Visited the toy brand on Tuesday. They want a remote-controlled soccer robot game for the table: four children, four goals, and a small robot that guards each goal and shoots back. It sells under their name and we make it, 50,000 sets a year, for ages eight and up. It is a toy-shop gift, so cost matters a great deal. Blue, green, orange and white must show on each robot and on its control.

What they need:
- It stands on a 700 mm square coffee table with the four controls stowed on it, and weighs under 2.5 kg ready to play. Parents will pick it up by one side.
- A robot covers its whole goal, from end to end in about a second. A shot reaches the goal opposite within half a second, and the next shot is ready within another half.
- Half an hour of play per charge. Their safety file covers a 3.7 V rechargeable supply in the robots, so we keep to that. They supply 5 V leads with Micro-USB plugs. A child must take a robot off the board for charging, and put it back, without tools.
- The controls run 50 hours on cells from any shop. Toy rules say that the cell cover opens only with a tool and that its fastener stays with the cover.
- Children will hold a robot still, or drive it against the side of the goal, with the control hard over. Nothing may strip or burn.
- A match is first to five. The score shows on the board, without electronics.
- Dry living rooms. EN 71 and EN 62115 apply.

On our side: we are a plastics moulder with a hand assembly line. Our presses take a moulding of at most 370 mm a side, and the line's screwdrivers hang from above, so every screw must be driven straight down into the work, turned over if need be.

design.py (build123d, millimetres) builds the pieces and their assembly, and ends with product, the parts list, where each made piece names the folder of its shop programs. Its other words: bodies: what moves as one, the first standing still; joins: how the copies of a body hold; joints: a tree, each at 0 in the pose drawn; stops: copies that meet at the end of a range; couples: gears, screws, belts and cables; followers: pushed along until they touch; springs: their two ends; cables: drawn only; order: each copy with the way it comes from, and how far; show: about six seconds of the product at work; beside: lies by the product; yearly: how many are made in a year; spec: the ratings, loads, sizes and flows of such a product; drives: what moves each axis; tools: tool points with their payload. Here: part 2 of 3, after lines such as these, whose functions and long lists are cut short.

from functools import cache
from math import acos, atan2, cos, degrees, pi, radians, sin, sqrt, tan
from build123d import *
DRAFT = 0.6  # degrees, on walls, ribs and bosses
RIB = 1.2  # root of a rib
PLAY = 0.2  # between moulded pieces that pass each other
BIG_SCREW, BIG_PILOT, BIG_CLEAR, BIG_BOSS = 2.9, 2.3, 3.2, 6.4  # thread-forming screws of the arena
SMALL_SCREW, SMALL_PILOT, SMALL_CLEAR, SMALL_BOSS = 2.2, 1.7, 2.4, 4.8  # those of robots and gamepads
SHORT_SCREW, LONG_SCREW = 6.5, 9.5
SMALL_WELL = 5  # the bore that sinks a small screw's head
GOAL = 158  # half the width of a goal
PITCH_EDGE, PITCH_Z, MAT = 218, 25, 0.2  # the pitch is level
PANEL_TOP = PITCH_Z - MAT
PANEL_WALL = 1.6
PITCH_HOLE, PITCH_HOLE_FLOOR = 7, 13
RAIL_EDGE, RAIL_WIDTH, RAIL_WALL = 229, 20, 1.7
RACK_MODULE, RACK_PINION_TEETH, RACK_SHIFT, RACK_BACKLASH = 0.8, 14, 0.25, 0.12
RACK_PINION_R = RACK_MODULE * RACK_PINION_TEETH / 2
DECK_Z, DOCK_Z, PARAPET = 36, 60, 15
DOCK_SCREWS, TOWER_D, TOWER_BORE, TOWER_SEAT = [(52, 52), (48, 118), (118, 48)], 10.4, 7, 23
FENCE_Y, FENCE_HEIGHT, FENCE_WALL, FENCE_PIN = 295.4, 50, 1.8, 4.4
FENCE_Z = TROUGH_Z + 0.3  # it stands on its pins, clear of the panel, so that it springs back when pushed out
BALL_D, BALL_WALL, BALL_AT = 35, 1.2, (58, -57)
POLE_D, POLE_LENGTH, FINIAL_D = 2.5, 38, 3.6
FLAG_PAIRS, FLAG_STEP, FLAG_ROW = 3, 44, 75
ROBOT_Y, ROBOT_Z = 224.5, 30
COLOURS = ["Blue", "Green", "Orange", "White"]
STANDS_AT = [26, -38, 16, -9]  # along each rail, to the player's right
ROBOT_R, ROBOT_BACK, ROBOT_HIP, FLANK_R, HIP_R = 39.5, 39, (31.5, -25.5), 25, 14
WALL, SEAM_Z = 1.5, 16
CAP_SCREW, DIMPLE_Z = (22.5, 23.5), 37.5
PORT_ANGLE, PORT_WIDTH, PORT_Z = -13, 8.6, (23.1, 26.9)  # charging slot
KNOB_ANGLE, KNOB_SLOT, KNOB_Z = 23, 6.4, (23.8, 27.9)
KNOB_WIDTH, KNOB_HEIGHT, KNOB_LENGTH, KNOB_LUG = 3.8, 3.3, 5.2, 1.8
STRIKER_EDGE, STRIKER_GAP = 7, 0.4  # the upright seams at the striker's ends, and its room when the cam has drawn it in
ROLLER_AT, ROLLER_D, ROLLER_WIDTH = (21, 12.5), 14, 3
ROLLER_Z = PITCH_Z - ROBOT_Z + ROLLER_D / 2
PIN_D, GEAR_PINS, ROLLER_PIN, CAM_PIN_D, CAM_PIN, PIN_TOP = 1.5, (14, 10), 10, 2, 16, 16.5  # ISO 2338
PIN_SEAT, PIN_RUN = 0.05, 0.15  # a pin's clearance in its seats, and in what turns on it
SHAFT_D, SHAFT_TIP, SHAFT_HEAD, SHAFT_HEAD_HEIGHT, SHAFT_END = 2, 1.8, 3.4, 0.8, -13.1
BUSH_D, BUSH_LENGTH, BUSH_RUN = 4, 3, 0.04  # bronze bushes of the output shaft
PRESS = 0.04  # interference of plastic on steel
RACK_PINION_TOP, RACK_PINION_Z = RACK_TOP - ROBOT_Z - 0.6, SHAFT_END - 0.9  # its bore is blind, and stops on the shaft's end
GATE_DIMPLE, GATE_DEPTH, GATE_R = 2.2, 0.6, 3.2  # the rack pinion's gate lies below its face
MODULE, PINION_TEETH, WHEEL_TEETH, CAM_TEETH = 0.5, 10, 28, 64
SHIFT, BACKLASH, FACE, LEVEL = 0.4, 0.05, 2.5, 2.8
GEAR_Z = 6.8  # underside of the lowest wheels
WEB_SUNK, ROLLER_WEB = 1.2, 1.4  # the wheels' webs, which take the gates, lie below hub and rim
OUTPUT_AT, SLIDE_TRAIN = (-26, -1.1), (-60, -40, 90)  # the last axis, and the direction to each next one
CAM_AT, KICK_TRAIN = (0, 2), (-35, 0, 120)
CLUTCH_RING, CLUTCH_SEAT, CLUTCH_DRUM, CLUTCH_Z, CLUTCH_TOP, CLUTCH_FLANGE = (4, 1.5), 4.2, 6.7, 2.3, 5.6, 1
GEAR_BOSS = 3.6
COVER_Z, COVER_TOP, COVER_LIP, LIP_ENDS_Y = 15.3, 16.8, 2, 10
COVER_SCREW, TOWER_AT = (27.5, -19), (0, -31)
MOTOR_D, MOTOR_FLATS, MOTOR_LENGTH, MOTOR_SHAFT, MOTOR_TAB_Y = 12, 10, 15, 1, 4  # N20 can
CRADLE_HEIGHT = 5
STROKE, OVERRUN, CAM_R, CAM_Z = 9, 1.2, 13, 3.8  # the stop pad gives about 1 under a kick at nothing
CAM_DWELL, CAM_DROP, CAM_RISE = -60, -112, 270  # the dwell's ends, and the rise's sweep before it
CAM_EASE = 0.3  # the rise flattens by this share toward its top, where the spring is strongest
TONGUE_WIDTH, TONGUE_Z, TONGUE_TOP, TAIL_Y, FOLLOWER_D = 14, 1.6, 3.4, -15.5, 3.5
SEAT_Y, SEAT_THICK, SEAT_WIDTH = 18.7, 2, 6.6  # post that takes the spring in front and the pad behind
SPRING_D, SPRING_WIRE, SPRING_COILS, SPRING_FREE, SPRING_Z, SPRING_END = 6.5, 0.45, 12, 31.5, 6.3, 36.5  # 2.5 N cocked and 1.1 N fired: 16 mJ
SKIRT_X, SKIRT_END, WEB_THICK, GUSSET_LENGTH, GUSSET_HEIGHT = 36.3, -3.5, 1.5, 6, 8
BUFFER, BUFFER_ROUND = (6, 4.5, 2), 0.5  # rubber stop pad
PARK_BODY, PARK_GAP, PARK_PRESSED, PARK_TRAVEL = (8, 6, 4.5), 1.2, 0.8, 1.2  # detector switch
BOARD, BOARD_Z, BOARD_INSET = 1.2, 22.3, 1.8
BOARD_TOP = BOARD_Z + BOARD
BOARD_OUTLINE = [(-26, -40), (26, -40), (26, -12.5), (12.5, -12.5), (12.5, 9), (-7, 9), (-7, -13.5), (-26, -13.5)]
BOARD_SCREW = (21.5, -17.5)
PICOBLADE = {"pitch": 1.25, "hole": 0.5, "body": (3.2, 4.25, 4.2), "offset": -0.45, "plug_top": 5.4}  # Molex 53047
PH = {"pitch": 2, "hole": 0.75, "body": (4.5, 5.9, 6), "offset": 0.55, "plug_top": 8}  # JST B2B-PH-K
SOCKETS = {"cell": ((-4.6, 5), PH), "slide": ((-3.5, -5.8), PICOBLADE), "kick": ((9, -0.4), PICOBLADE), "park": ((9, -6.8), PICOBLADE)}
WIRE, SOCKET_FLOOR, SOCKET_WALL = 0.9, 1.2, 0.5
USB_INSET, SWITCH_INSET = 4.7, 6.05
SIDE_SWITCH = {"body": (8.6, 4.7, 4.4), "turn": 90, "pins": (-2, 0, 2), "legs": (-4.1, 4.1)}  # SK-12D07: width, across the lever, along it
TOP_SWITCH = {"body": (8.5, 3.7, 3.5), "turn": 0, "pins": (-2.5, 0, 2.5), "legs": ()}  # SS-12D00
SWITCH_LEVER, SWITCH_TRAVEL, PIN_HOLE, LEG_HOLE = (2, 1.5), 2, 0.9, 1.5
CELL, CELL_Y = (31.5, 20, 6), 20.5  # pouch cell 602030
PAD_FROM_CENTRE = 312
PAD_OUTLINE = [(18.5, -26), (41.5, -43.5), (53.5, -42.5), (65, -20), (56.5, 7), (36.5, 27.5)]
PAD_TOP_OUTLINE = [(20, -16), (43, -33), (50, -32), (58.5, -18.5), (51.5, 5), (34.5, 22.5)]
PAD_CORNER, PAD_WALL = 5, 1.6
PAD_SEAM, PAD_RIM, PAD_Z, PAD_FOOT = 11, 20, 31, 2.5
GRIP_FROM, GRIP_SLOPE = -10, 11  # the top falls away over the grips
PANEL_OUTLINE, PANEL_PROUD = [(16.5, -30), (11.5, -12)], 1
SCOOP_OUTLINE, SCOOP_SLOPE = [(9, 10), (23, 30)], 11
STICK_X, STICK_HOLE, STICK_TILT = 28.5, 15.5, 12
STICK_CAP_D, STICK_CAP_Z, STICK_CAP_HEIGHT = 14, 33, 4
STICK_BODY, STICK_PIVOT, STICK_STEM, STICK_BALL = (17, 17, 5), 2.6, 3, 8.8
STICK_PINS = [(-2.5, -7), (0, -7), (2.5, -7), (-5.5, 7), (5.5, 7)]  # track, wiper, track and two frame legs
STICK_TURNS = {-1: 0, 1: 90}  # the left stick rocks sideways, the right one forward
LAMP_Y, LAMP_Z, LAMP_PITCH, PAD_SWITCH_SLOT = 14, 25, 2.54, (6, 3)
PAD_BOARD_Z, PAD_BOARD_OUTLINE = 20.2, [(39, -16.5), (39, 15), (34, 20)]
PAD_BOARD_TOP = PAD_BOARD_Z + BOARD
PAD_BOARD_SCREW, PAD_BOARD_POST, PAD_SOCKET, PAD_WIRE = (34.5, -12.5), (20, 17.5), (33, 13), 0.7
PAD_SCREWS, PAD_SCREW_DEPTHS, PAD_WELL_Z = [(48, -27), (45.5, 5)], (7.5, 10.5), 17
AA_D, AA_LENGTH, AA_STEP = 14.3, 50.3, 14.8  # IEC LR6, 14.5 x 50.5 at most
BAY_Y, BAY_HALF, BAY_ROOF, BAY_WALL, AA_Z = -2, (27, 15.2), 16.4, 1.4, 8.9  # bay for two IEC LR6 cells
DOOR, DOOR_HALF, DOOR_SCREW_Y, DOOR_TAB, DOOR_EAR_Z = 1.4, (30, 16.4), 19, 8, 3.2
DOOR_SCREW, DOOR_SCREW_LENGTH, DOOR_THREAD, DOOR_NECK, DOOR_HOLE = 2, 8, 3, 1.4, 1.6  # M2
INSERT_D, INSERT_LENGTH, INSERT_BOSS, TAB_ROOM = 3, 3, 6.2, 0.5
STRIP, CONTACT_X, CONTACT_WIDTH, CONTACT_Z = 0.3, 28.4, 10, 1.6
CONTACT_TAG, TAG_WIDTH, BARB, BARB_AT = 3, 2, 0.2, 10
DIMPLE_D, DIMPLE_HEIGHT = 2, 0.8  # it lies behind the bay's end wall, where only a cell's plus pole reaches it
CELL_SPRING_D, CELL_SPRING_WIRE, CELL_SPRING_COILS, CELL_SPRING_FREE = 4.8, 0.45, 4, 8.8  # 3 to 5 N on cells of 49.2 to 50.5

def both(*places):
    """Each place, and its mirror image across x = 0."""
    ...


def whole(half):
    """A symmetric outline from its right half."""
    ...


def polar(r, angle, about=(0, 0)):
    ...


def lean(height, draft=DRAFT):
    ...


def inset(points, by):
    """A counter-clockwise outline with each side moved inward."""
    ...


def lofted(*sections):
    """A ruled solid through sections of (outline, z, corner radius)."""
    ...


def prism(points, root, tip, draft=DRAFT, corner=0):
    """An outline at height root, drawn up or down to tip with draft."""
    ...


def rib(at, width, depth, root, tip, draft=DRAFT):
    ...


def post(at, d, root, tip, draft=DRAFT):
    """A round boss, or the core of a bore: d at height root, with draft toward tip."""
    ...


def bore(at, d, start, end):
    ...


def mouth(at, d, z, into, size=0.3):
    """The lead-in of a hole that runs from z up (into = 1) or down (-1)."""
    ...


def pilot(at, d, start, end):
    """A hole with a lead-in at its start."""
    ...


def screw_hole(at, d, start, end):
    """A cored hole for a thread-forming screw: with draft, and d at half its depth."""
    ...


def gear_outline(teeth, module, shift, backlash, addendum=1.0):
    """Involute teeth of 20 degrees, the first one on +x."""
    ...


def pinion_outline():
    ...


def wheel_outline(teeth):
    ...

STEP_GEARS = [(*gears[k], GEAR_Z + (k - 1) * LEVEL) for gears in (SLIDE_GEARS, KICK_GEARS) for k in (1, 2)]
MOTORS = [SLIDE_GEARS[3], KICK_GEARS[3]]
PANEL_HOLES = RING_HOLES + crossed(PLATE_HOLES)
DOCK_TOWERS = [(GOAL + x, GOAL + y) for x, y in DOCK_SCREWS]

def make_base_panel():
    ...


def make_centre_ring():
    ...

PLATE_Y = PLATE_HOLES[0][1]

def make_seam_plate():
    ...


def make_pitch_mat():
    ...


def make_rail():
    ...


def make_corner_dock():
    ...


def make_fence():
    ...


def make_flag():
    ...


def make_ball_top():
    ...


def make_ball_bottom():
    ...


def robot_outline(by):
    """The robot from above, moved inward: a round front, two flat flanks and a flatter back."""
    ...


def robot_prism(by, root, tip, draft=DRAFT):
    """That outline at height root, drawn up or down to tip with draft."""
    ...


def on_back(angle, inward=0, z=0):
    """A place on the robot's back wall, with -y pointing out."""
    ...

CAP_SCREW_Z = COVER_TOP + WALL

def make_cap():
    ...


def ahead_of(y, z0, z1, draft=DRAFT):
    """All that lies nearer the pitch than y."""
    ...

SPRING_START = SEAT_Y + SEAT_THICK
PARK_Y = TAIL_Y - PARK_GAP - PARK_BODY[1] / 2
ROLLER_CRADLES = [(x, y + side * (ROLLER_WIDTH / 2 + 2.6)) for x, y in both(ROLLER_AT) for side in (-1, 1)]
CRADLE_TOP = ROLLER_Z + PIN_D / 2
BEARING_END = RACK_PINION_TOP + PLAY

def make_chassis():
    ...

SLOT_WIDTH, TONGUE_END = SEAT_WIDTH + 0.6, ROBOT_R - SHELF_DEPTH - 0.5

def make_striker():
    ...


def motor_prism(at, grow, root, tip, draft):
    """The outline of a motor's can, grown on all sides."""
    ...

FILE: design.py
def make_gear_cover():
    by, lip = WALL + PLAY, COVER_TOP + COVER_LIP
    with BuildPart() as cover:
        add(robot_prism(by, COVER_Z, lip, 0))
        add([robot_prism(by + RIB, COVER_TOP, lip, 0), ahead_of(LIP_ENDS_Y, COVER_TOP, lip, 0)], mode=Mode.SUBTRACT)  # leaves a lip that centres the cap
        add([rib(at, 12, 6, COVER_TOP, lip, 0) for at in both((COVER_SCREW[0] + 3, COVER_SCREW[1]))], mode=Mode.SUBTRACT)
        add(ahead_of(LIP_ENDS_Y, COVER_Z, lip, 0) - robot_prism(WALL + STRIKER_GAP, COVER_Z, lip, 0), mode=Mode.SUBTRACT)
        # motor cradles
        add([motor_prism(at, RIB + 0.1, COVER_TOP, COVER_TOP + CRADLE_HEIGHT, DRAFT) for at, _ in MOTORS])
        add([motor_prism(at, 0.02, COVER_TOP, COVER_TOP + CRADLE_HEIGHT, -DRAFT) for at, _ in MOTORS], mode=Mode.SUBTRACT)
        add([bore(at, 6.8, COVER_Z, COVER_TOP) for at, _ in MOTORS], mode=Mode.SUBTRACT)
        # upper seats of the gear pins; their ends keep the gears down
        seats = [(at, z + LEVEL + FACE + PLAY, PIN_D) for at, _, z in STEP_GEARS] + [(CAM_AT, GEAR_Z + FACE + PLAY, CAM_PIN_D)]
        add([post(at, d + 2.1, COVER_Z, z) for at, z, d in seats])
        add([bore(at, d + 2.1, COVER_TOP, PIN_TOP + 1.2) for at, _, d in seats])
        add([pilot(at, d + PIN_SEAT, z, PIN_TOP + 0.1) for at, z, d in seats], mode=Mode.SUBTRACT)
        # legs on the roller pins, the striker's tongue and the park switch
        add([rib((x, ROLLER_AT[1] + (y - ROLLER_AT[1]) * 0.85), 4.5, 1.6, COVER_Z, CRADLE_TOP) for x, y in ROLLER_CRADLES])
        add([rib(at, 1.5, 4.5, COVER_Z, TONGUE_TOP + PLAY) for at in both((TONGUE_WIDTH / 2 - 1.5, TONGUE_END - GUSSET_LENGTH - 2.5))])
        add(rib((0, PARK_Y + 1.8), 5, 1.4, COVER_Z, WALL + PARK_BODY[2] + 0.1))
        # ribs round the cell
        add([rib((0, CELL_Y + side * (CELL[1] / 2 + 0.5 + RIB / 2)), 16, RIB, COVER_TOP, COVER_TOP + 3, 0) for side in (-1, 1)])
        add([rib((side * (CELL[0] / 2 + 0.5 + RIB / 2), CELL_Y + 2), RIB, 8, COVER_TOP, COVER_TOP + 3, 0) for side in (-1, 1)])
        # bosses and a prop for the board
        add([post(at, SMALL_BOSS, COVER_TOP, BOARD_Z) for at in both(BOARD_SCREW)] + [rib((3, 6.5), 5, RIB, COVER_TOP, BOARD_Z)])
        add([screw_hole(at, SMALL_PILOT, BOARD_Z, COVER_Z) for at in both(BOARD_SCREW)], mode=Mode.SUBTRACT)
        with BuildSketch(Plane.XY.offset(COVER_Z)):
            with Locations(*both(CAP_SCREW, COVER_SCREW)):
                Circle(SMALL_CLEAR / 2)
            with Locations((0, TOWER_AT[1] - 4)):
                SlotCenterToCenter(8, SMALL_WELL + 3.2, rotation=90)
            with Locations((0, PARK_Y - 2)):  # way for the park switch's lead and plug
                RectangleRounded(7.5, 4, 1)
        extrude(amount=4, mode=Mode.SUBTRACT)
    return cover.part


def make_motor_pinion():
    with BuildPart() as pinion:
        with BuildSketch():
            add(pinion_outline())
        extrude(amount=LEVEL)
        add(pilot((0, 0), MOTOR_SHAFT - PRESS, LEVEL, 0), mode=Mode.SUBTRACT)
    return pinion.part


def make_step_gear():
    with BuildPart() as gear:
        with BuildSketch():
            add(pinion_outline())
        extrude(amount=LEVEL)
        with BuildSketch(Plane.XY.offset(LEVEL)):
            add(wheel_outline(WHEEL_TEETH))
        extrude(amount=FACE)
        with BuildSketch(Plane.XY.offset(LEVEL + FACE)):  # web between hub and rim
            Circle(MODULE * WHEEL_TEETH / 2 - 2)
            Circle(GEAR_BOSS / 2 + 0.2, mode=Mode.SUBTRACT)
        extrude(amount=-WEB_SUNK, mode=Mode.SUBTRACT)
        add(pilot((0, 0), PIN_D + PIN_RUN, 0, LEVEL + FACE), mode=Mode.SUBTRACT)
    return gear.part


def make_output_gear():
    rim, roof = CLUTCH_Z + CLUTCH_FLANGE + PLAY - GEAR_Z, CLUTCH_TOP - GEAR_Z
    with BuildPart() as gear:
        with BuildSketch():
            add(wheel_outline(WHEEL_TEETH))
        extrude(amount=FACE)
        add(post((0, 0), CLUTCH_DRUM + 2 * RIB, 0, rim))  # the clutch's drum
        add(pilot((0, 0), CLUTCH_DRUM, rim, roof), mode=Mode.SUBTRACT)
        with BuildSketch(Plane.XY.offset(FACE)):  # web between hub and rim
            Circle(MODULE * WHEEL_TEETH / 2 - 2)
            Circle(SHAFT_HEAD / 2 + 0.4, mode=Mode.SUBTRACT)
        extrude(amount=-WEB_SUNK, mode=Mode.SUBTRACT)
        add(bore((0, 0), SHAFT_D + PIN_RUN, roof, FACE), mode=Mode.SUBTRACT)
        add(mouth((0, 0), SHAFT_D + PIN_RUN, FACE, -1, 0.2), mode=Mode.SUBTRACT)
    return gear.part


CLUTCH_HUB_Z, CLUTCH_HUB_TOP = WALL + 0.1, CLUTCH_TOP - 0.1
CLUTCH_RING_Z = (CLUTCH_Z + CLUTCH_FLANGE + CLUTCH_HUB_TOP) / 2


def make_clutch_hub():
    with BuildPart() as hub:
        add(bore((0, 0), CLUTCH_SEAT, CLUTCH_Z, CLUTCH_HUB_TOP))
        chamfer(hub.edges().group_by(Axis.Z)[-1], 0.3)
        add([bore((0, 0), CLUTCH_DRUM, CLUTCH_Z, CLUTCH_Z + CLUTCH_FLANGE), bore((0, 0), BUSH_D - PLAY, CLUTCH_HUB_Z, CLUTCH_Z)])
        add(pilot((0, 0), SHAFT_D - PRESS, CLUTCH_HUB_TOP, CLUTCH_HUB_Z), mode=Mode.SUBTRACT)
    return hub.part


RACK_PINION_WIDTH, TIP_LENGTH = RACK_PINION_TOP - RACK_PINION_Z, RACK_PINION_TOP - SHAFT_END


def make_rack_pinion():
    with BuildPart() as pinion:
        with BuildSketch():
            add(gear_outline(RACK_PINION_TEETH, RACK_MODULE, RACK_SHIFT, RACK_BACKLASH))
        extrude(amount=RACK_PINION_WIDTH)
        with BuildSketch():  # cored between hub and rim
            Circle(3.6)
            Circle(2.4, mode=Mode.SUBTRACT)
        extrude(amount=RACK_PINION_WIDTH - 1.8, mode=Mode.SUBTRACT)
        add(pilot((0, 0), SHAFT_TIP - PRESS, RACK_PINION_WIDTH, RACK_PINION_WIDTH - TIP_LENGTH), mode=Mode.SUBTRACT)
        add(post((GATE_R, 0), GATE_DIMPLE, RACK_PINION_WIDTH, RACK_PINION_WIDTH - GATE_DEPTH, 20), mode=Mode.SUBTRACT)
    return pinion.part


SHAFT_LENGTH = GEAR_Z + FACE - SHAFT_END
SHAFT_PROFILE = [(0, 0), (SHAFT_TIP / 2 - 0.3, 0), (SHAFT_TIP / 2, 0.3), (SHAFT_TIP / 2, TIP_LENGTH), (SHAFT_D / 2, TIP_LENGTH + PLAY),
                 (SHAFT_D / 2, SHAFT_LENGTH), (SHAFT_HEAD / 2, SHAFT_LENGTH),
                 (SHAFT_HEAD / 2, SHAFT_LENGTH + SHAFT_HEAD_HEIGHT - 0.3), (SHAFT_HEAD / 2 - 0.3, SHAFT_LENGTH + SHAFT_HEAD_HEIGHT), (0, SHAFT_LENGTH + SHAFT_HEAD_HEIGHT)]


def make_output_shaft():  # knurled under the rack pinion and the clutch hub; the thinner end passes the bushes
    with BuildPart() as shaft:
        with BuildSketch(Plane.XZ):
            Polygon(*SHAFT_PROFILE, align=None)
        revolve(axis=Axis.Z)
    return shaft.part


def make_cam_gear():
    low = CAM_R - STROKE - OVERRUN  # the pad takes the blow, not the cam
    spiral = lambda share, less=0: polar(low + (CAM_R - low) * share * (1 + CAM_EASE * (1 - share)) - less, CAM_DWELL + CAM_RISE * (1 - share))
    with BuildPart() as gear:
        with BuildSketch():
            add(wheel_outline(CAM_TEETH))
        extrude(amount=FACE)
        with BuildSketch(Plane.XY.offset(FACE)):
            Circle(MODULE * CAM_TEETH / 2 - 2.2)
            Circle(2.3, mode=Mode.SUBTRACT)
        extrude(amount=-WEB_SUNK, mode=Mode.SUBTRACT)
        # the snail: a rise, a dwell on which it parks, and a hooked drop
        with BuildSketch():
            with BuildLine():
                Spline(*[spiral(k / 18) for k in range(19)])
                ThreePointArc(spiral(1), polar(CAM_R, (CAM_DWELL + CAM_DROP) / 2), polar(CAM_R, CAM_DROP))
                Polyline(polar(CAM_R, CAM_DROP), polar(CAM_R - 0.8, CAM_DROP), polar(low, CAM_DROP + 35))
                ThreePointArc(polar(low, CAM_DROP + 35), polar(low, CAM_DROP), spiral(0))
            make_face()
            with BuildLine():  # cored out to a wall
                Spline(*[spiral(k / 18, 1.5) for k in range(4, 19)])
                ThreePointArc(spiral(1, 1.5), polar(CAM_R - 1.5, (CAM_DWELL + CAM_DROP) / 2), polar(CAM_R - 1.5, CAM_DROP + 10))
                Line(polar(CAM_R - 1.5, CAM_DROP + 10), polar(2.5, CAM_DROP + 85))
                ThreePointArc(polar(2.5, CAM_DROP + 85), polar(2.5, 60), polar(2.5, CAM_DWELL + CAM_RISE * 14 / 18))
                Line(polar(2.5, CAM_DWELL + CAM_RISE * 14 / 18), spiral(4 / 18, 1.5))
            make_face(mode=Mode.SUBTRACT)
        extrude(amount=CAM_Z - GEAR_Z)
        add(pilot((0, 0), CAM_PIN_D + PIN_RUN, CAM_Z - GEAR_Z, FACE), mode=Mode.SUBTRACT)
    return gear.part


def make_roller():
    with BuildPart() as roller:
        Cylinder(ROLLER_D / 2, ROLLER_WIDTH)
        fillet(roller.edges().filter_by(GeomType.CIRCLE), 0.6)
        with BuildSketch(Plane.XY.offset(ROLLER_WEB / 2), Plane.XY.offset(-ROLLER_WEB / 2).reverse()):
            Circle(ROLLER_D / 2 - 1.5)
            Circle(2.2, mode=Mode.SUBTRACT)
        extrude(amount=ROLLER_WIDTH, mode=Mode.SUBTRACT)
        Hole((PIN_D + PIN_RUN) / 2)
    return roller.part


def make_kick_spring():
    with BuildPart() as spring:
        with BuildSketch():
            Circle(SPRING_D / 2)
            Circle(SPRING_D / 2 - SPRING_WIRE, mode=Mode.SUBTRACT)
        extrude(amount=SPRING_END - SPRING_START)
    return spring.part


def make_stop_pad():
    with BuildPart() as pad:
        with BuildSketch():
            RectangleRounded(*BUFFER[:2], BUFFER_ROUND)
        extrude(amount=BUFFER[2])
    return pad.part


def make_switch_knob():
    with BuildPart() as knob:
        add(rib((0, 0), KNOB_WIDTH, KNOB_HEIGHT, 0, KNOB_LENGTH))
        fillet(knob.edges().group_by(Axis.Z)[-1], 0.6)
        add(rib((0, KNOB_LUG / 2), KNOB_WIDTH, KNOB_HEIGHT + KNOB_LUG, 0, 1))  # a lug behind the cap's wall keeps it in
        add(rib((0, 0), SWITCH_LEVER[0] - PRESS, SWITCH_LEVER[1] - PRESS, 0, 3.6, 0), mode=Mode.SUBTRACT)  # grips the switch's lever
    return knob.part


USB_PLACE, SWITCH_PLACE = on_back(PORT_ANGLE, USB_INSET, BOARD_TOP), on_back(KNOB_ANGLE, SWITCH_INSET, BOARD_TOP)
BOARD_HOLES = [TOWER_AT, *both(BOARD_SCREW)]


def switch_holes(kind):
    """(place, drill) of a slide switch's three pins, and then of its frame's legs."""
    return [((x, 0), drill) for part, drill in (("pins", PIN_HOLE), ("legs", LEG_HOLE)) for x in kind[part]]


def robot_board_outline():
    with BuildSketch() as outline:
        Polygon(*BOARD_OUTLINE, align=None)
        fillet(outline.vertices(), 1)
        add(robot_outline(BOARD_INSET), mode=Mode.INTERSECT)
    return outline.sketch


def make_robot_board():
    with BuildPart() as board:
        with BuildSketch():
            add(robot_board_outline())
            with Locations(*BOARD_HOLES):
                Circle(SMALL_CLEAR / 2, mode=Mode.SUBTRACT)
            for at, drill in switch_holes(SIDE_SWITCH):
                with Locations(on_back(KNOB_ANGLE, SWITCH_INSET) * Pos(*at)):
                    Circle(drill / 2, mode=Mode.SUBTRACT)
            for at, kind in SOCKETS.values():
                with Locations(at):
                    with GridLocations(0, kind["pitch"], 1, 2):
                        Circle(kind["hole"] / 2, mode=Mode.SUBTRACT)
        extrude(amount=BOARD)
    return board.part


# ---------------------------------------------------------------- gamepad
def pad_section(outline, by, z):
    return inset(whole(outline), by), z, PAD_CORNER - by / 2


def pad_loft(wall):
    """Side and chamfer of the upper shell."""
    rise = (PAD_Z - PAD_RIM - 0.6 * wall) / (PAD_Z - PAD_RIM)
    top = [(x + (u - x) * rise, y + (v - y) * rise) for (x, y), (u, v) in zip(PAD_OUTLINE, PAD_TOP_OUTLINE)]
    return lofted(pad_section(PAD_OUTLINE, wall, PAD_SEAM), pad_section(PAD_OUTLINE, wall + lean(PAD_RIM - PAD_SEAM, 1), PAD_RIM - 0.4 * wall), pad_section(top, wall, PAD_Z - wall))


@cache
def pad_top_body(wall):
    """The upper shell as one solid; with a wall, the room inside."""
    scoop = prism(inset(whole(SCOOP_OUTLINE), -wall / 2), 0, 8, -35, 2)
    with BuildPart() as body:
        add(pad_loft(wall))
        split(bisect_by=Plane(Pos(0, GRIP_FROM, PAD_Z - wall) * Rot(GRIP_SLOPE, 0, 0)), keep=Keep.BOTTOM)
        if not wall:  # the raised panel between the grips runs up the back and over the top
            add(Pos(0, -PANEL_PROUD) * pad_loft(0) & prism(whole(PANEL_OUTLINE), PAD_SEAM, PAD_Z + 1, 2))
        add(Pos(0, SCOOP_OUTLINE[0][1], PAD_Z - 0.5 - wall) * Rot(-SCOOP_SLOPE, 0, 0) * Pos(0, -SCOOP_OUTLINE[0][1]) * scoop, mode=Mode.SUBTRACT)
    return body.part


PAD_BOSS_Z = PAD_WELL_Z + WALL


def make_pad_top():
    with BuildPart() as room:
        add(pad_top_body(PAD_WALL))
        add([post(at, SMALL_BOSS + 0.2, PAD_Z, PAD_BOSS_Z) for at in both(*PAD_SCREWS)], mode=Mode.SUBTRACT)
    with BuildPart() as shell:
        add(pad_top_body(0))
        add(room.part, mode=Mode.SUBTRACT)
        add([screw_hole(at, SMALL_PILOT, PAD_BOSS_Z, PAD_BOSS_Z + depth) for place, depth in zip(PAD_SCREWS, PAD_SCREW_DEPTHS) for at in both(place)], mode=Mode.SUBTRACT)
        with BuildSketch(Plane.XY.offset(PAD_Z)):
            with Locations(*both((STICK_X, 0))):
                Circle(STICK_HOLE / 2)
            with Locations((0, LAMP_Y)):
                Circle(1.7)
            RectangleRounded(*PAD_SWITCH_SLOT, 0.4)
        extrude(amount=-5, mode=Mode.SUBTRACT)
    return shell.part


@cache
def pad_bottom_body(wall):
    foot = PAD_FOOT + 0.4 * wall
    return lofted(pad_section(PAD_OUTLINE, PAD_FOOT + 0.4 * wall, wall), pad_section(PAD_OUTLINE, wall + lean(PAD_SEAM - foot, 1), foot), pad_section(PAD_OUTLINE, wall, PAD_SEAM))


AA_YS = [BAY_Y + AA_STEP / 2, BAY_Y - AA_STEP / 2]
BRIDGE_WIDTH = CONTACT_WIDTH + AA_STEP
CONTACTS = [(1, AA_YS[0], CONTACT_WIDTH), (1, AA_YS[1], CONTACT_WIDTH), (-1, BAY_Y, BRIDGE_WIDTH)]
PLUS_X = CONTACT_X - STRIP - DIMPLE_HEIGHT
CELL_SPRING_FITTED = PLUS_X + CONTACT_X - STRIP - AA_LENGTH
DOOR_BACK = BAY_Y - DOOR_HALF[1]
DOOR_SCREW_Z = DOOR_EAR_Z - RIB
INSERT_TOP = DOOR_SCREW_Z + DOOR_SCREW_LENGTH


def door_outline(less):
    with BuildSketch() as outline:
        with Locations((0, BAY_Y)):
            RectangleRounded(2 * (DOOR_HALF[0] - less), 2 * (DOOR_HALF[1] - less), 2 - less)
        with Locations((0, DOOR_SCREW_Y - 3)):
            SlotCenterToCenter(6, SMALL_WELL + 2.6 - 2 * less, rotation=90)
    return outline.sketch


def pad_underside():
    """What is open to the underside: screw wells, cell bay, contact grooves, and the door's recess."""
    wedge = 2 * lean(BAY_ROOF - DOOR) - 2 * PRESS  # the grooves narrow until they grip the contacts
    with BuildPart() as hollows:
        with BuildSketch():
            add(door_outline(0))
        extrude(amount=DOOR)
        add(bore((0, DOOR_SCREW_Y), SMALL_WELL + 2.6, DOOR, DOOR_EAR_Z))
        add(rib((0, BAY_Y), 2 * BAY_HALF[0], 2 * BAY_HALF[1], DOOR, BAY_ROOF))
        add(rib((0, DOOR_BACK + 1 - TAB_ROOM / 2), DOOR_TAB + 0.8, 2 + TAB_ROOM, 0, 6))  # through the bay's wall, for the door's tab
        for side, y, width in CONTACTS:
            add(rib((side * (CONTACT_X - 1.5), y), 3 + 2 * lean(BAY_ROOF - DOOR), width - 2, DOOR, BAY_ROOF))
            add(rib((side * (CONTACT_X - STRIP / 2), y), STRIP + wedge, width + wedge, DOOR, BAY_ROOF))
        add([post(at, SMALL_WELL, 0, PAD_WELL_Z) for at in both(*PAD_SCREWS)])
    return hollows.part


def make_pad_bottom():
    with BuildPart() as shell:
        add(pad_bottom_body(0))
        add(pad_bottom_body(PAD_WALL), mode=Mode.SUBTRACT)
        add(Pos(0, -PANEL_PROUD) * pad_bottom_body(0) & prism(whole(PANEL_OUTLINE), PAD_SEAM, 0, 2) - pad_bottom_body(PAD_WALL / 2))
        # cell bay, door frame and the boss of the door's screw
        add(rib((0, BAY_Y), 2 * DOOR_HALF[0] + 3, 2 * DOOR_HALF[1] + 3, PAD_WALL, DOOR + PAD_WALL, 0))
        add(rib((0, BAY_Y), 2 * DOOR_HALF[0], 2 * DOOR_HALF[1], DOOR + PAD_WALL, BAY_ROOF + BAY_WALL))
        add([rib((0, DOOR_SCREW_Y - 0.5), SMALL_WELL + 5.6, SMALL_WELL + 6.6, PAD_WALL, DOOR_EAR_Z + BAY_WALL), post((0, DOOR_SCREW_Y), INSERT_BOSS, DOOR_EAR_Z, INSERT_TOP)])
        # screw wells with a collar for the upper shell's bosses; bosses and props of the board
        add([post(at, SMALL_WELL + 3, PAD_WALL, PAD_BOSS_Z + 1.5) for at in both(*PAD_SCREWS)])
        add([post(at, SMALL_BOSS + 0.6, PAD_BOSS_Z + 1.5, PAD_BOSS_Z, 10) for at in both(*PAD_SCREWS)], mode=Mode.SUBTRACT)
        add([post(at, SMALL_BOSS + 0.2, PAD_WALL, PAD_BOARD_Z) for at in both(PAD_BOARD_SCREW)])
        add([rib(at, 6, RIB + 0.4, PAD_WALL, PAD_BOARD_Z) for at in both(PAD_BOARD_POST)])
        add(pad_underside(), mode=Mode.SUBTRACT)
        add([bore(at, SMALL_CLEAR, 0, PAD_BOSS_Z) for at in both(*PAD_SCREWS)], mode=Mode.SUBTRACT)
        add([screw_hole(at, SMALL_PILOT, PAD_BOARD_Z, PAD_WALL + 2) for at in both(PAD_BOARD_SCREW)], mode=Mode.SUBTRACT)
        add([screw_hole((0, DOOR_SCREW_Y), SMALL_CLEAR, DOOR_EAR_Z, INSERT_TOP), bore((0, DOOR_SCREW_Y), INSERT_D, INSERT_TOP, INSERT_TOP - INSERT_LENGTH)], mode=Mode.SUBTRACT)
        add([rib((CONTACT_X - 0.6, y), 1.2, TAG_WIDTH + 3 * PLAY, BAY_ROOF, PAD_BOARD_Z, 0) for y in AA_YS], mode=Mode.SUBTRACT)  # for the solder tags
    return shell.part


def make_battery_door():
    hook, reach = DOOR + PAD_WALL + 0.1, 1.5 + TAB_ROOM
    with BuildPart() as door:
        with BuildSketch():
            add(door_outline(PLAY))
        extrude(amount=DOOR)
        add(bore((0, DOOR_SCREW_Y), SMALL_WELL + 2.6 - 2 * PLAY, DOOR, DOOR_EAR_Z))
        add([bore((0, DOOR_SCREW_Y), SMALL_WELL - 0.2, 0, DOOR_SCREW_Z), bore((0, DOOR_SCREW_Y), DOOR_HOLE, 0, DOOR_EAR_Z)], mode=Mode.SUBTRACT)
        with BuildSketch(Plane.YZ):  # the tab hooks over the frame
            with Locations((DOOR_BACK + PLAY, 0)):
                Polygon((0, DOOR), (RIB, DOOR), (RIB, hook + RIB), (-reach, hook + RIB), (-reach, hook), (0, hook), align=None)
        extrude(amount=DOOR_TAB / 2, both=True)
    return door.part


CONTACT_HEIGHT = BAY_ROOF - CONTACT_Z


def contact_outline(width, tag):
    """A plate with a barb on each edge, and perhaps a solder tag on top."""
    edge = [(width / 2, 0), (width / 2, BARB_AT), (width / 2 + BARB, BARB_AT), (width / 2, BARB_AT + 6 * BARB), (width / 2, CONTACT_HEIGHT)]
    return whole(edge + ([(TAG_WIDTH / 2, CONTACT_HEIGHT), (TAG_WIDTH / 2, CONTACT_HEIGHT + tag)] if tag else []))


def contact(width, poles, tag):
    """It lies flat in xy; each pole's dimple meets a cell's plus, or centres the spring for its minus."""
    dimples = lambda z: [post((x, AA_Z - CONTACT_Z), DIMPLE_D + 2 * DIMPLE_HEIGHT, z, z + DIMPLE_HEIGHT, 45) for x in poles]
    with BuildPart() as plate:
        with BuildSketch():
            Polygon(*contact_outline(width, tag), align=None)
        extrude(amount=STRIP)
        add(dimples(STRIP))
        add(dimples(0), mode=Mode.SUBTRACT)
    return plate.part


def make_cell_spring():
    with BuildPart() as spring:
        with BuildSketch():
            Circle(CELL_SPRING_D / 2)
            Circle(CELL_SPRING_D / 2 - CELL_SPRING_WIRE, mode=Mode.SUBTRACT)
        extrude(amount=CELL_SPRING_FITTED)
    return spring.part


def make_cell_contact():
    return contact(CONTACT_WIDTH, [0], CONTACT_TAG)


def make_bridge_contact():
    return contact(BRIDGE_WIDTH, [-AA_STEP / 2, AA_STEP / 2], 0)


def make_stick_cap():
    r, side = STICK_CAP_D / 2, 1.8
    with BuildPart() as cap:
        with BuildSketch(Plane.XZ):
            with BuildLine():
                Polyline((r - 0.1, side), (r, 0), (r - RIB, 0), (r - RIB - 0.1, side - 0.7))
                TangentArc((0, STICK_CAP_HEIGHT), (r - 0.1, side), tangent=(1, 0))
                TangentArc((0, STICK_CAP_HEIGHT - RIB), (r - RIB - 0.1, side - 0.7), tangent=(1, 0))
                Line((0, STICK_CAP_HEIGHT), (0, STICK_CAP_HEIGHT - RIB))
            make_face()
        revolve(axis=Axis.Z)
        add(post((0, 0), STICK_STEM + 2.6, STICK_CAP_HEIGHT - 1, -1))  # socket for the stem
        with BuildSketch(Plane.XY.offset(-1)):  # the stem crushes its six flats
            RegularPolygon(STICK_STEM / 2 - PRESS, 6, major_radius=False)
        extrude(amount=STICK_CAP_HEIGHT - 0.4, mode=Mode.SUBTRACT)
        add(mouth((0, 0), STICK_STEM - 2 * PRESS, -1, 1, 0.4), mode=Mode.SUBTRACT)
    return cap.part


STICK_PLACES = [Pos(side * STICK_X, 0) * Rot(0, 0, turn) for side, turn in STICK_TURNS.items()]


def pad_board_outline():
    with BuildSketch() as outline:
        Polygon(*whole(PAD_BOARD_OUTLINE), align=None)
        fillet(outline.vertices(), 2)
    return outline.sketch


def make_pad_board():
    with BuildPart() as board:
        with BuildSketch():
            add(pad_board_outline())
            with Locations(*both(PAD_BOARD_SCREW)):
                Circle(SMALL_CLEAR / 2, mode=Mode.SUBTRACT)
            with Locations(*STICK_PLACES):
                with Locations(*STICK_PINS):
                    Circle(0.45, mode=Mode.SUBTRACT)
            with Locations(*[at for at, _ in switch_holes(TOP_SWITCH)], *both((LAMP_PITCH / 2, LAMP_Y))):
                Circle(PIN_HOLE / 2, mode=Mode.SUBTRACT)
            with Locations(PAD_SOCKET):
                with GridLocations(0, PICOBLADE["pitch"], 1, 2):
                    Circle(PICOBLADE["hole"] / 2, mode=Mode.SUBTRACT)
        extrude(amount=BOARD)
    return board.part

# ---------------------------------------------------------------- bought parts
UP = Align.CENTER, Align.CENTER, Align.MIN


@cache
def make_screw(d, length):
    """Thread-forming pan head screw."""
    head, high = 1.9 * d, 0.83 * d
    with BuildPart() as screw:
        with BuildSketch(Plane.XZ):
            Polygon((0, -length), (0.1 * d, -length), (d / 2, 0.8 * d - length), (d / 2, 0), (head / 2, 0), (head / 2, 0.58 * high), (head / 3, high), (0, high), align=None)
        revolve(axis=Axis.Z)
        with BuildSketch(Plane.XY.offset(high)):
            Rectangle(head / 2, d / 5)
            Rectangle(d / 5, head / 2)
        extrude(amount=-high / 2, mode=Mode.SUBTRACT)
    return screw.part


def make_door_screw():
    """Captive pan head screw: a neck from the head to the thread."""
    neck = DOOR_SCREW_LENGTH - DOOR_THREAD
    with BuildPart() as screw:
        add(make_screw(DOOR_SCREW, DOOR_SCREW_LENGTH))
        add(bore((0, 0), 2 * DOOR_SCREW, 0, -DOOR_SCREW_LENGTH), mode=Mode.SUBTRACT)
        add([bore((0, 0), DOOR_NECK, 0, -neck), bore((0, 0), DOOR_SCREW, -neck, -DOOR_SCREW_LENGTH)])
        chamfer(screw.edges().group_by(Axis.Z)[0], 0.2)
    return screw.part


def make_door_insert():
    with BuildPart() as insert:
        add(bore((0, 0), INSERT_D, 0, -INSERT_LENGTH))
        Hole(DOOR_SCREW / 2)
    return insert.part


def make_pin(d, length):
    with BuildPart() as pin:
        Cylinder(d / 2, length, align=UP)
        chamfer(pin.edges().filter_by(GeomType.CIRCLE), d / 10)
    return pin.part


def make_clutch_ring():
    inside, cord = CLUTCH_RING
    with BuildPart() as ring:
        Torus((inside + cord) / 2, cord / 2)
    return ring.part


def make_bush():
    with BuildPart() as bush:
        Cylinder(BUSH_D / 2, BUSH_LENGTH, align=UP)
        Hole((SHAFT_D + BUSH_RUN) / 2)
        chamfer(bush.edges().filter_by(GeomType.CIRCLE), 0.2)
    return bush.part


def make_motor():
    """Its front face lies on z = 0, and the shaft points down."""
    with BuildPart() as motor:
        add(motor_prism((0, 0), 0, 0, MOTOR_LENGTH, 0))
        chamfer(motor.edges().group_by(Axis.Z)[0], 0.4)
        add([bore((0, 0), 4, 0, -0.7), bore((0, 0), 4, MOTOR_LENGTH, MOTOR_LENGTH + 1)])
        with Locations((0, MOTOR_TAB_Y, MOTOR_LENGTH), (0, -MOTOR_TAB_Y, MOTOR_LENGTH)):
            Box(0.3, 1.5, 1.8, align=UP)
        add(bore((0, 0), MOTOR_SHAFT + 0.04, -0.7, MOTOR_LENGTH), mode=Mode.SUBTRACT)
        add(bore((0, 0), 7.4, 2, MOTOR_LENGTH - 3), mode=Mode.SUBTRACT)
    return motor.part


MOTOR_PINION_Z = GEAR_Z + 2 * LEVEL


def make_motor_rotor():
    with BuildPart() as rotor:
        add([bore((0, 0), MOTOR_SHAFT, MOTOR_PINION_Z - COVER_TOP, MOTOR_LENGTH - 0.1), bore((0, 0), 7, 2.1, MOTOR_LENGTH - 3.1)])
    return rotor.part


def make_pouch_cell():
    length, width, thick = CELL
    with BuildPart() as cell:
        Box(length, width, thick, align=UP)
        fillet(cell.edges().filter_by(Axis.X), 0.3 * thick)
        with Locations((-length / 2, 0, thick)):  # the protection board's end is thinner
            Box(9, width, 2.4, mode=Mode.SUBTRACT)
    return cell.part


def make_park_switch():
    """Its plunger points to +y."""
    with BuildPart() as switch:
        Box(*PARK_BODY, align=UP)
        with Locations(*[(x, y, PARK_BODY[2]) for x, y in both((2, -2))]):
            Box(0.8, 0.3, 2, align=UP)
        with Locations((0, PARK_BODY[1] / 2, PARK_BODY[2] / 2)):
            Box(2.1, 9, 2.1, mode=Mode.SUBTRACT)
    return switch.part


def make_park_plunger():
    with BuildPart() as plunger:
        with Locations((0, PARK_BODY[1] / 2 + PARK_GAP, PARK_BODY[2] / 2)):
            Box(2, PARK_GAP + 4.5 - (PARK_TRAVEL - PARK_PRESSED), 2, align=(Align.CENTER, Align.MAX, Align.CENTER))
    return plunger.part


def switch_place(kind):
    """The middle of a slide switch's body, with z along its lever."""
    return Location((0, 0, kind["body"][1 if kind["turn"] else 2] / 2), (kind["turn"], 0, 0))


def make_slide_switch(kind):
    with BuildPart() as switch:
        with Locations(switch_place(kind)):
            Box(*kind["body"])
            with Locations((0, 0, kind["body"][2] / 2)):
                Box(SWITCH_LEVER[0] + SWITCH_TRAVEL + 0.1, SWITCH_LEVER[1] + 0.1, 2, mode=Mode.SUBTRACT)
        add([rib((x, 0), 0.6, 0.4, 0, -2.5, 0) for x in kind["pins"]] + [rib((x, 0), 0.4, 1.2, 0, -2.5, 0) for x in kind["legs"]])
    return switch.part


def make_switch_lever(kind, length):
    with BuildPart() as lever:
        with Locations(switch_place(kind) * Pos(SWITCH_TRAVEL / 2, 0, kind["body"][2] / 2 - 0.95)):
            Box(*SWITCH_LEVER, length + 0.95, align=UP)
    return lever.part


def make_usb_socket():
    """USB Micro-B, its mouth toward -y."""
    with BuildPart() as socket:
        with BuildSketch(Plane.XZ.offset(-1.65)):
            Polygon(*whole([(3.75, 0), (3.75, 1.6), (2.9, 2.6)]), align=None)
        extrude(amount=5)
        with BuildSketch(Plane.XZ.offset(3.35)):
            Polygon(*whole([(3.45, 0.3), (3.45, 1.5), (2.75, 2.3)]), align=None)
            with Locations((0, 0.9)):
                Rectangle(5, 0.6, mode=Mode.SUBTRACT)
        extrude(amount=-3.5, mode=Mode.SUBTRACT)
    return socket.part


def make_wire_plug(kind, grip=0.02):
    """A two-pole plug with its key on +x; without grip, the room that it has in its socket."""
    width, length, _ = kind["body"]
    with BuildPart() as plug:
        with BuildSketch(Plane((kind["offset"], 0, SOCKET_FLOOR))):
            Rectangle(width - 2 * SOCKET_WALL + grip, length - 2 * SOCKET_WALL + grip)
            Rectangle(width / 2, 1 - 5 * grip, align=(Align.MIN, Align.CENTER))
        extrude(amount=kind["plug_top"] - SOCKET_FLOOR)
    return plug.part


def make_wire_socket(kind):
    """An upright header, its two pins along y."""
    with BuildPart() as socket:
        with Locations((kind["offset"], 0, 0)):
            Box(*kind["body"], align=UP)
        add(make_wire_plug(kind, 0), mode=Mode.SUBTRACT)
        add([bore((0, side * kind["pitch"] / 2), 0.7 * kind["hole"], 0, -2.4) for side in (-1, 1)])
    return socket.part


def make_stick_unit():
    with BuildPart() as unit:
        Box(*STICK_BODY, align=UP)
        with Locations((0, 0, 0.6)):
            Box(7, STICK_STEM + 0.2, STICK_BODY[2], align=UP, mode=Mode.SUBTRACT)
        with Locations((0, 0, STICK_PIVOT)):
            Cylinder(1.03, 10.1, rotation=(90, 0, 0), mode=Mode.SUBTRACT)
        add([bore(at, 0.7, 0, -2.2) for at in STICK_PINS])
    return unit.part


def make_stick_stem():
    """With its trunnions and dust dome; the origin is on the pivot."""
    seat = STICK_CAP_Z - PAD_BOARD_TOP - STICK_PIVOT
    with BuildPart() as stem:
        Sphere(STICK_BALL)
        with Locations((0, 0, 4.3)):
            Box(3 * STICK_BALL, 3 * STICK_BALL, seat - 1.2 - 4.3, align=UP, mode=Mode.INTERSECT)
        add(bore((0, 0), STICK_STEM, -1.3, seat + STICK_CAP_HEIGHT - 1.4))
        Cylinder(1, 10, rotation=(90, 0, 0))
    return stem.part


def make_lamp():
    with BuildPart() as lamp:
        Cylinder(1.5, 5.2, align=UP)
        fillet(lamp.edges().group_by(Axis.Z)[-1], 1.4)
        Cylinder(1.9, 1, align=UP)
        add([bore(at, 0.5, 0, PAD_BOARD_Z - 1 - LAMP_Z) for at in both((LAMP_PITCH / 2, 0))])
    return lamp.part


def make_aa_cell():
    with BuildPart() as cell:
        Cylinder(AA_D / 2, AA_LENGTH - 1.2, align=UP)
        chamfer(cell.edges().filter_by(GeomType.CIRCLE), 0.4)
        Cylinder(2.55, AA_LENGTH, align=UP)
    return cell.part


# ---------------------------------------------------------------- where everything stands
def turned(k):
    return Rot(0, 0, 90 * k)


PLAYERS = range(len(COLOURS))
QUARTERS = [turned(k + 2) for k in range(4)]  # quarter k holds gamepad k, and has side k on its right
ROBOTS = [turned(k) * Pos(STANDS_AT[k], -ROBOT_Y, ROBOT_Z) for k in PLAYERS]
PADS = [turned(k - 0.5) * Pos(0, -PAD_FROM_CENTRE, DECK_Z) for k in PLAYERS]
FLIP = Rot(180, 0, 0)
ALONG_Y = Rot(-90, 0, 0)
KNOB_PLACE = SWITCH_PLACE * switch_place(SIDE_SWITCH) * Pos(SWITCH_TRAVEL / 2, 0, SIDE_SWITCH["body"][2] / 2 + 0.4)
CONTACT_PLACES = [Plane((side * CONTACT_X, y, CONTACT_Z), x_dir=(0, -side, 0), z_dir=(-side, 0, 0)).location for side, y, _ in CONTACTS]
AA_PLACES = [Pos(0, y, AA_Z) * Rot(0, 90 * way, 0) * Pos(0, 0, PLUS_X - AA_LENGTH) for y, way in zip(AA_YS, (1, -1))]
BALL_PLACE = Pos(*BALL_AT, PITCH_Z + BALL_D / 2)
FLAG_PLACES = [quarter * Pos((n + 1) * FLAG_STEP, FLAG_ROW, FINIAL_D / 2) * Rot(0, 0, turn) * Plane((-POLE_LENGTH / 2, 10, 0), x_dir=(0, -1, 0), z_dir=(1, 0, 0)).location
               for quarter in QUARTERS for n in range(FLAG_PAIRS) for turn in (0, 180)]


def rack_pinion_place(k):
    turn = -90 + 180 / RACK_PINION_TEETH - degrees((STANDS_AT[k] + OUTPUT_AT[0]) / RACK_PINION_R)
    return ROBOTS[k] * Pos(*OUTPUT_AT, RACK_PINION_Z) * Rot(0, 0, turn)


def spread(frames, piece, *places):
    """A copy of the piece at each place in each frame."""
    return [frame * place * piece for frame in frames for place in places or [Location()]]


if __name__ == "__main__":
    cap, chassis, striker, knob, stick_cap = make_cap(), make_chassis(), make_striker(), make_switch_knob(), make_stick_cap()
    rack_pinion, centre_ring, arena_screw = make_rack_pinion(), make_centre_ring(), make_screw(BIG_SCREW, LONG_SCREW)
    short_screw, long_screw = make_screw(SMALL_SCREW, SHORT_SCREW), make_screw(SMALL_SCREW, LONG_SCREW)
    stick_caps = [Pos(*at, STICK_CAP_Z) for at in both((-STICK_X, 0))]
    sockets = [Pos(*at, BOARD_TOP) for at, _ in SOCKETS.values()]
    small_sockets = [frame * place for frame in ROBOTS for place in sockets[1:]] + [frame * Pos(*PAD_SOCKET, PAD_BOARD_TOP) for frame in PADS]
    assembly = Compound(children=[
        *spread(QUARTERS, make_base_panel()),  # Base panel
        Location() * centre_ring,  # Centre ring-1
        *spread(QUARTERS, make_seam_plate(), Pos(0, PLATE_Y)),  # Seam plate
        *spread(QUARTERS, arena_screw, *[Pos(*at, PITCH_HOLE_FLOOR) for at in PANEL_HOLES]),  # Pitch screw
        *spread(QUARTERS, make_pitch_mat(), Pos(0, 0, PANEL_TOP)),  # Pitch mat
        *spread(QUARTERS, make_rail(), Pos(0, RAIL_EDGE)),  # Rail
        *spread(QUARTERS, make_corner_dock(), Pos(GOAL, GOAL)),  # Corner dock
        *spread(QUARTERS, arena_screw, *[Pos(*at, TOWER_SEAT - PANEL_WALL) * FLIP for at in DOCK_TOWERS]),  # Dock screw
        *spread(QUARTERS, make_fence(), Pos(0, FENCE_Y, FENCE_Z)),  # Fence
        BALL_PLACE * make_ball_top(),  # Ball top-1
        BALL_PLACE * FLIP * make_ball_bottom(),  # Ball bottom-1
        *spread(FLAG_PLACES, make_flag()),  # Flag
        ROBOTS[0] * cap,  # Blue cap-1
        ROBOTS[1] * cap,  # Green cap-1
        ROBOTS[2] * cap,  # Orange cap-1
        ROBOTS[3] * cap,  # White cap-1
        ROBOTS[0] * chassis,  # Blue chassis-1
        ROBOTS[1] * chassis,  # Green chassis-1
        ROBOTS[2] * chassis,  # Orange chassis-1
        ROBOTS[3] * chassis,  # White chassis-1
        ROBOTS[0] * striker,  # Blue striker-1
        ROBOTS[1] * striker,  # Green striker-1
        ROBOTS[2] * striker,  # Orange striker-1
        ROBOTS[3] * striker,  # White striker-1
        ROBOTS[0] * KNOB_PLACE * knob,  # Blue knob-1
        ROBOTS[1] * KNOB_PLACE * knob,  # Green knob-1
        ROBOTS[2] * KNOB_PLACE * knob,  # Orange knob-1
        ROBOTS[3] * KNOB_PLACE * knob,  # White knob-1
        *spread(ROBOTS, make_gear_cover()),  # Gear cover
        *spread(ROBOTS, make_motor(), *[Pos(*at, COVER_TOP) for at, _ in MOTORS]),  # Motor
        *spread(ROBOTS, make_motor_rotor(), *[Pos(*at, COVER_TOP) for at, _ in MOTORS]),  # Motor rotor
        *spread(ROBOTS, make_motor_pinion(), *[Pos(*at, MOTOR_PINION_Z) * Rot(0, 0, turn) for at, turn in MOTORS]),  # Motor pinion
        *spread(ROBOTS, make_step_gear(), *[Pos(*at, z) * Rot(0, 0, turn) for at, turn, z in STEP_GEARS]),  # Step gear
        *spread(ROBOTS, make_pin(PIN_D, GEAR_PINS[0]), *[Pos(*at, PIN_TOP - GEAR_PINS[0]) for at, _, _ in STEP_GEARS[0::2]]),  # Long gear pin
        *spread(ROBOTS, make_pin(PIN_D, GEAR_PINS[1]), *[Pos(*at, PIN_TOP - GEAR_PINS[1]) for at, _, _ in STEP_GEARS[1::2]]),  # Short gear pin
        *spread(ROBOTS, make_output_gear(), Pos(*OUTPUT_AT, GEAR_Z)),  # Output gear
        *spread(ROBOTS, make_clutch_hub(), Pos(*OUTPUT_AT)),  # Clutch hub
        *spread(ROBOTS, make_clutch_ring(), Pos(*OUTPUT_AT, CLUTCH_RING_Z)),  # Clutch ring
        *spread(ROBOTS, make_output_shaft(), Pos(*OUTPUT_AT, SHAFT_END)),  # Output shaft
        *spread(ROBOTS, make_bush(), Pos(*OUTPUT_AT, WALL - BUSH_LENGTH), Pos(*OUTPUT_AT, BEARING_END)),  # Bush
        *[rack_pinion_place(k) * rack_pinion for k in PLAYERS],  # Rack pinion
        *spread(ROBOTS, make_roller(), *[Pos(*at, ROLLER_Z) * ALONG_Y for at in both(ROLLER_AT)]),  # Roller
        *spread(ROBOTS, make_pin(PIN_D, ROLLER_PIN), *[Pos(x, y - ROLLER_PIN / 2, ROLLER_Z) * ALONG_Y for x, y in both(ROLLER_AT)]),  # Roller pin
        *spread(ROBOTS, make_cam_gear(), Pos(*CAM_AT, GEAR_Z)),  # Cam gear
        *spread(ROBOTS, make_pin(CAM_PIN_D, CAM_PIN), Pos(*CAM_AT, PIN_TOP - CAM_PIN)),  # Cam pin
        *spread(ROBOTS, make_kick_spring(), Pos(0, SPRING_START, SPRING_Z) * ALONG_Y),  # Kick spring
        *spread(ROBOTS, make_stop_pad(), Pos(0, SEAT_Y - BUFFER[2], WALL + BUFFER[1] / 2) * ALONG_Y),  # Stop pad
        *spread(ROBOTS, make_park_switch(), Pos(0, PARK_Y, WALL)),  # Park switch
        *spread(ROBOTS, make_park_plunger(), Pos(0, PARK_Y, WALL)),  # Park plunger
        *spread(ROBOTS, make_pouch_cell(), Pos(0, CELL_Y, COVER_TOP)),  # Pouch cell
        *spread(ROBOTS, make_robot_board(), Pos(0, 0, BOARD_Z)),  # Robot board
        *spread(ROBOTS, make_usb_socket(), USB_PLACE),  # USB socket
        *spread(ROBOTS, make_slide_switch(SIDE_SWITCH), SWITCH_PLACE),  # Robot switch
        *spread(ROBOTS, make_switch_lever(SIDE_SWITCH, 4), SWITCH_PLACE),  # Robot switch lever
        *spread(ROBOTS, make_wire_socket(PH), sockets[0]),  # Cell socket
        *spread(ROBOTS, make_wire_plug(PH), sockets[0]),  # Cell plug
        *spread(small_sockets, make_wire_socket(PICOBLADE)),  # Wire socket
        *spread(small_sockets, make_wire_plug(PICOBLADE)),  # Wire plug
        *spread(ROBOTS, short_screw, *[Pos(*at, COVER_TOP) for at in both(COVER_SCREW)]),  # Cover screw
        *spread(ROBOTS, short_screw, *[Pos(*at, BOARD_TOP) for at in both(BOARD_SCREW)]),  # Board screw
        *spread(ROBOTS, long_screw, *[Pos(*at, CAP_SCREW_Z) for at in both(CAP_SCREW)], Pos(*TOWER_AT, BOARD_Z - WALL) * FLIP),  # Cap screw
        *spread(PADS, make_pad_top()),  # Pad top
        *spread(PADS, make_pad_bottom()),  # Pad bottom
        *spread(PADS, make_battery_door()),  # Battery door
        *spread(PADS[:1], stick_cap, *stick_caps),  # Blue stick cap
        *spread(PADS[1:2], stick_cap, *stick_caps),  # Green stick cap
        *spread(PADS[2:3], stick_cap, *stick_caps),  # Orange stick cap
        *spread(PADS[3:], stick_cap, *stick_caps),  # White stick cap
        *spread(PADS, make_pad_board(), Pos(0, 0, PAD_BOARD_Z)),  # Pad board
        *spread(PADS, make_stick_unit(), *[Pos(0, 0, PAD_BOARD_TOP) * place for place in STICK_PLACES]),  # Stick unit
        *spread(PADS, make_stick_stem(), *[Pos(0, 0, PAD_BOARD_TOP + STICK_PIVOT) * place for place in STICK_PLACES]),  # Stick stem
        *spread(PADS, make_slide_switch(TOP_SWITCH), Pos(0, 0, PAD_BOARD_TOP)),  # Pad switch
        *spread(PADS, make_switch_lever(TOP_SWITCH, 8), Pos(0, 0, PAD_BOARD_TOP)),  # Pad switch lever
        *spread(PADS, make_lamp(), Pos(0, LAMP_Y, LAMP_Z)),  # Lamp
        *spread(PADS, make_cell_contact(), *CONTACT_PLACES[:2]),  # Cell contact
        *spread(PADS, make_bridge_contact(), CONTACT_PLACES[2]),  # Bridge contact
        *spread(PADS, make_cell_spring(), *[place * Pos(0, 0, -CELL_SPRING_FITTED) for place in AA_PLACES]),  # Cell spring
        *spread(PADS, make_aa_cell(), *AA_PLACES),  # AA cell
        *spread(PADS, short_screw, *[Pos(*at, PAD_BOARD_TOP) for at in both(PAD_BOARD_SCREW)]),  # Pad board screw
        *spread(PADS, short_screw, *[Pos(*at, PAD_WELL_Z) * FLIP for at in both(*PAD_SCREWS)]),  # Pad screw
        *spread(PADS, make_door_insert(), Pos(0, DOOR_SCREW_Y, INSERT_TOP)),  # Door insert
        *spread(PADS, make_door_screw(), Pos(0, DOOR_SCREW_Y, DOOR_SCREW_Z) * FLIP),  # Door screw
    ])


# ---------------------------------------------------------------- the product
def point(frame, *at):
    return [round(v, 3) for v in (frame * Pos(*at)).position]


def way(frame, *direction):
    return [round(v, 5) for v in Vector(*direction).normalized().transform(Plane(frame).reverse_transform, is_direction=True)]


def copies(name, k, each=1):
    """The copies of a piece that belong to player k."""
    return [f"{name}-{k * each + n + 1}" for n in range(each)]


def copy(name, k):
    return f"{name}-{k + 1}"


def put(pieces, direction=(0, 0, 1), travel=45):
    return {"put": pieces if isinstance(pieces, list) else [pieces], "from": list(direction), "travel": travel}


def group(name, *steps):
    return {"group": name, "steps": list(steps)}


def made(folder, material, finish, **more):
    return {"folder": folder, "material": material, "finish": finish, **more}


def bought(name, material, finish, grams):
    return {"bought": name, "material": material, "finish": finish, "grams": grams}


BELOW = (0, 0, -1)
STAGE = WHEEL_TEETH / PINION_TEETH
SLIDE_RATIO, KICK_RATIO = STAGE ** 3, STAGE ** 2 * CAM_TEETH / PINION_TEETH
SLIDE_REACH = GOAL - ROBOT_BACK
PLASTICS = {"Blue": "#2aa5e0 plastic", "Green": "#7cc81e plastic", "Orange": "#f2591a plastic", "White": "#ecebe6 plastic"}
TURF = "#128a2a plastic"
MOTOR = "brushed DC motor N20, 3.7 V, 15000 rpm, 1.5 mN m and 0.8 A stalled, knurled 1 mm shaft, varistor ring"
PARK = "detector switch, sprung plunger, 1.2 mm travel, 5 V 10 mA"
STICK = "thumb stick, one axis, 10k potentiometer, sprung to the middle, knurled 3 mm stem"
LEVEL_SWITCH, UPRIGHT_SWITCH = "side-lever power switch SK-12D07, SPDT, 0.5 A, 2 mm travel", "top-lever power switch SS-12D00, SPDT, 0.5 A, 2 mm travel"

pieces = {
    "Base panel": made("base_panel", "ABS", TURF),
    "Centre ring": made("centre_ring", "ABS", TURF),
    "Seam plate": made("seam_plate", "ABS", TURF),
    "Pitch mat": made("pitch_mat", "PVC", "#2c8f22 plastic"),
    "Rail": made("rail", "ABS", TURF),
    "Corner dock": made("corner_dock", "ABS", "#58aa1c plastic"),
    "Fence": made("fence", "PC", "#1d211f smoked plastic"),
    "Ball top": made("ball_top", "ABS", "white plastic"),
    "Ball bottom": made("ball_bottom", "ABS", "white plastic"),
    "Flag": made("flag", "PP", "black plastic"),
    **{f"{colour} {name}": made(folder, "ABS", PLASTICS[colour]) for colour in COLOURS
       for name, folder in (("cap", "cap"), ("chassis", "chassis"), ("striker", "striker"), ("knob", "switch_knob"), ("stick cap", "stick_cap"))},
    "Gear cover": made("gear_cover", "ABS", "#3a3a3a plastic"),
    "Motor pinion": made("motor_pinion", "PA6", "#efe6c8 plastic"),
    "Step gear": made("step_gear", "acetal (POM)", "#f3f0e4 plastic"),
    "Output gear": made("output_gear", "PA6", "#efe6c8 plastic"),
    "Clutch hub": made("clutch_hub", "acetal (POM)", "#f3f0e4 plastic"),
    "Output shaft": made("output_shaft", "cold-heading steel C10C", "nickel"),
    "Rack pinion": made("rack_pinion", "acetal (POM)", "black plastic"),
    "Cam gear": made("cam_gear", "PA6", "#efe6c8 plastic"),
    "Roller": made("roller", "acetal (POM)", "black plastic"),
    "Kick spring": made("kick_spring", "spring steel", "steel"),
    "Stop pad": made("stop_pad", "rubber", "black rubber"),
    "Robot board": made("robot_board", "FR4", "green"),
    "Pad top": made("pad_top", "ABS", "#e9e9ec plastic"),
    "Pad bottom": made("pad_bottom", "ABS", "#e9e9ec plastic"),
    "Battery door": made("battery_door", "ABS", "#e9e9ec plastic"),
    "Pad board": made("pad_board", "FR4", "green"),
    "Cell contact": made("cell_contact", "steel DC01", "nickel"),
    "Bridge contact": made("bridge_contact", "steel DC01", "nickel"),
    "Cell spring": made("cell_spring", "spring steel", "nickel"),
    **{name: {"bought": f"TAPPING {BIG_SCREW}x{LONG_SCREW}", "finish": "blackened steel"} for name in ("Pitch screw", "Dock screw")},
    **{name: {"bought": f"TAPPING {SMALL_SCREW}x{SHORT_SCREW}"} for name in ("Cover screw", "Board screw", "Pad board screw", "Pad screw")},
    "Door screw": {**bought(f"captive pan head screw M{DOOR_SCREW} x {DOOR_SCREW_LENGTH}, cross recess, shank necked to {DOOR_NECK}", "steel", "zinc steel", 0.2),
                   "threads": [{"male": True, "d": DOOR_SCREW, "pitch": 0.4, "from": [0, 0, DOOR_THREAD - DOOR_SCREW_LENGTH], "to": [0, 0, -DOOR_SCREW_LENGTH]}]},
    "Door insert": {"bought": f"INSERT M{DOOR_SCREW}x{INSERT_LENGTH}"},
    "Cap screw": {"bought": f"TAPPING {SMALL_SCREW}x{LONG_SCREW}", "finish": "blackened steel"},
    "Long gear pin": {"bought": f"ISO2338 {PIN_D}x{GEAR_PINS[0]}"},
    "Short gear pin": {"bought": f"ISO2338 {PIN_D}x{GEAR_PINS[1]}"},
    "Roller pin": {"bought": f"ISO2338 {PIN_D}x{ROLLER_PIN}"},
    "Cam pin": {"bought": f"ISO2338 {CAM_PIN_D}x{CAM_PIN}"},
    "Clutch ring": {"bought": f"ORING {CLUTCH_RING[0]}x{CLUTCH_RING[1]}"},
    "Bush": bought(f"oil-soaked bronze sleeve bearing {SHAFT_D} x {BUSH_D} x {BUSH_LENGTH}", "sintered bronze", "bronze", 0.19),
    "Motor": bought(MOTOR, "steel", "zinc steel", 4),
    "Motor rotor": bought(MOTOR, "steel", "steel", 1.5),
    "Park switch": bought(PARK, "PA6", "black plastic", 0.3),
    "Park plunger": bought(PARK, "acetal (POM)", "red plastic", 0.03),
    "Pouch cell": bought("lithium polymer pouch cell 602030, 3.7 V, 300 mAh, 10 C, with protection board and PTC thermistor", "foil pouch, lithium polymer", "silver foil", 7.7),
    "USB socket": bought("USB Micro-B socket, 5 V 1.8 A", "stainless steel", "steel", 0.25),
    "Robot switch": bought(LEVEL_SWITCH, "zinc steel", "zinc steel", 0.24),
    "Robot switch lever": bought(LEVEL_SWITCH, "acetal (POM)", "black plastic", 0.04),
    "Cell socket": bought("JST PH header, 2 pins, 2 mm, keyed, 2 A", "PA6", "white plastic", 0.12),
    "Cell plug": bought("JST PH plug, 2 poles, 2 mm, keyed, 2 A", "PA6", "white plastic", 0.1),
    "Wire socket": bought("PicoBlade header, 2 pins, 1.25 mm, keyed, 1 A", "PA6", "white plastic", 0.06),
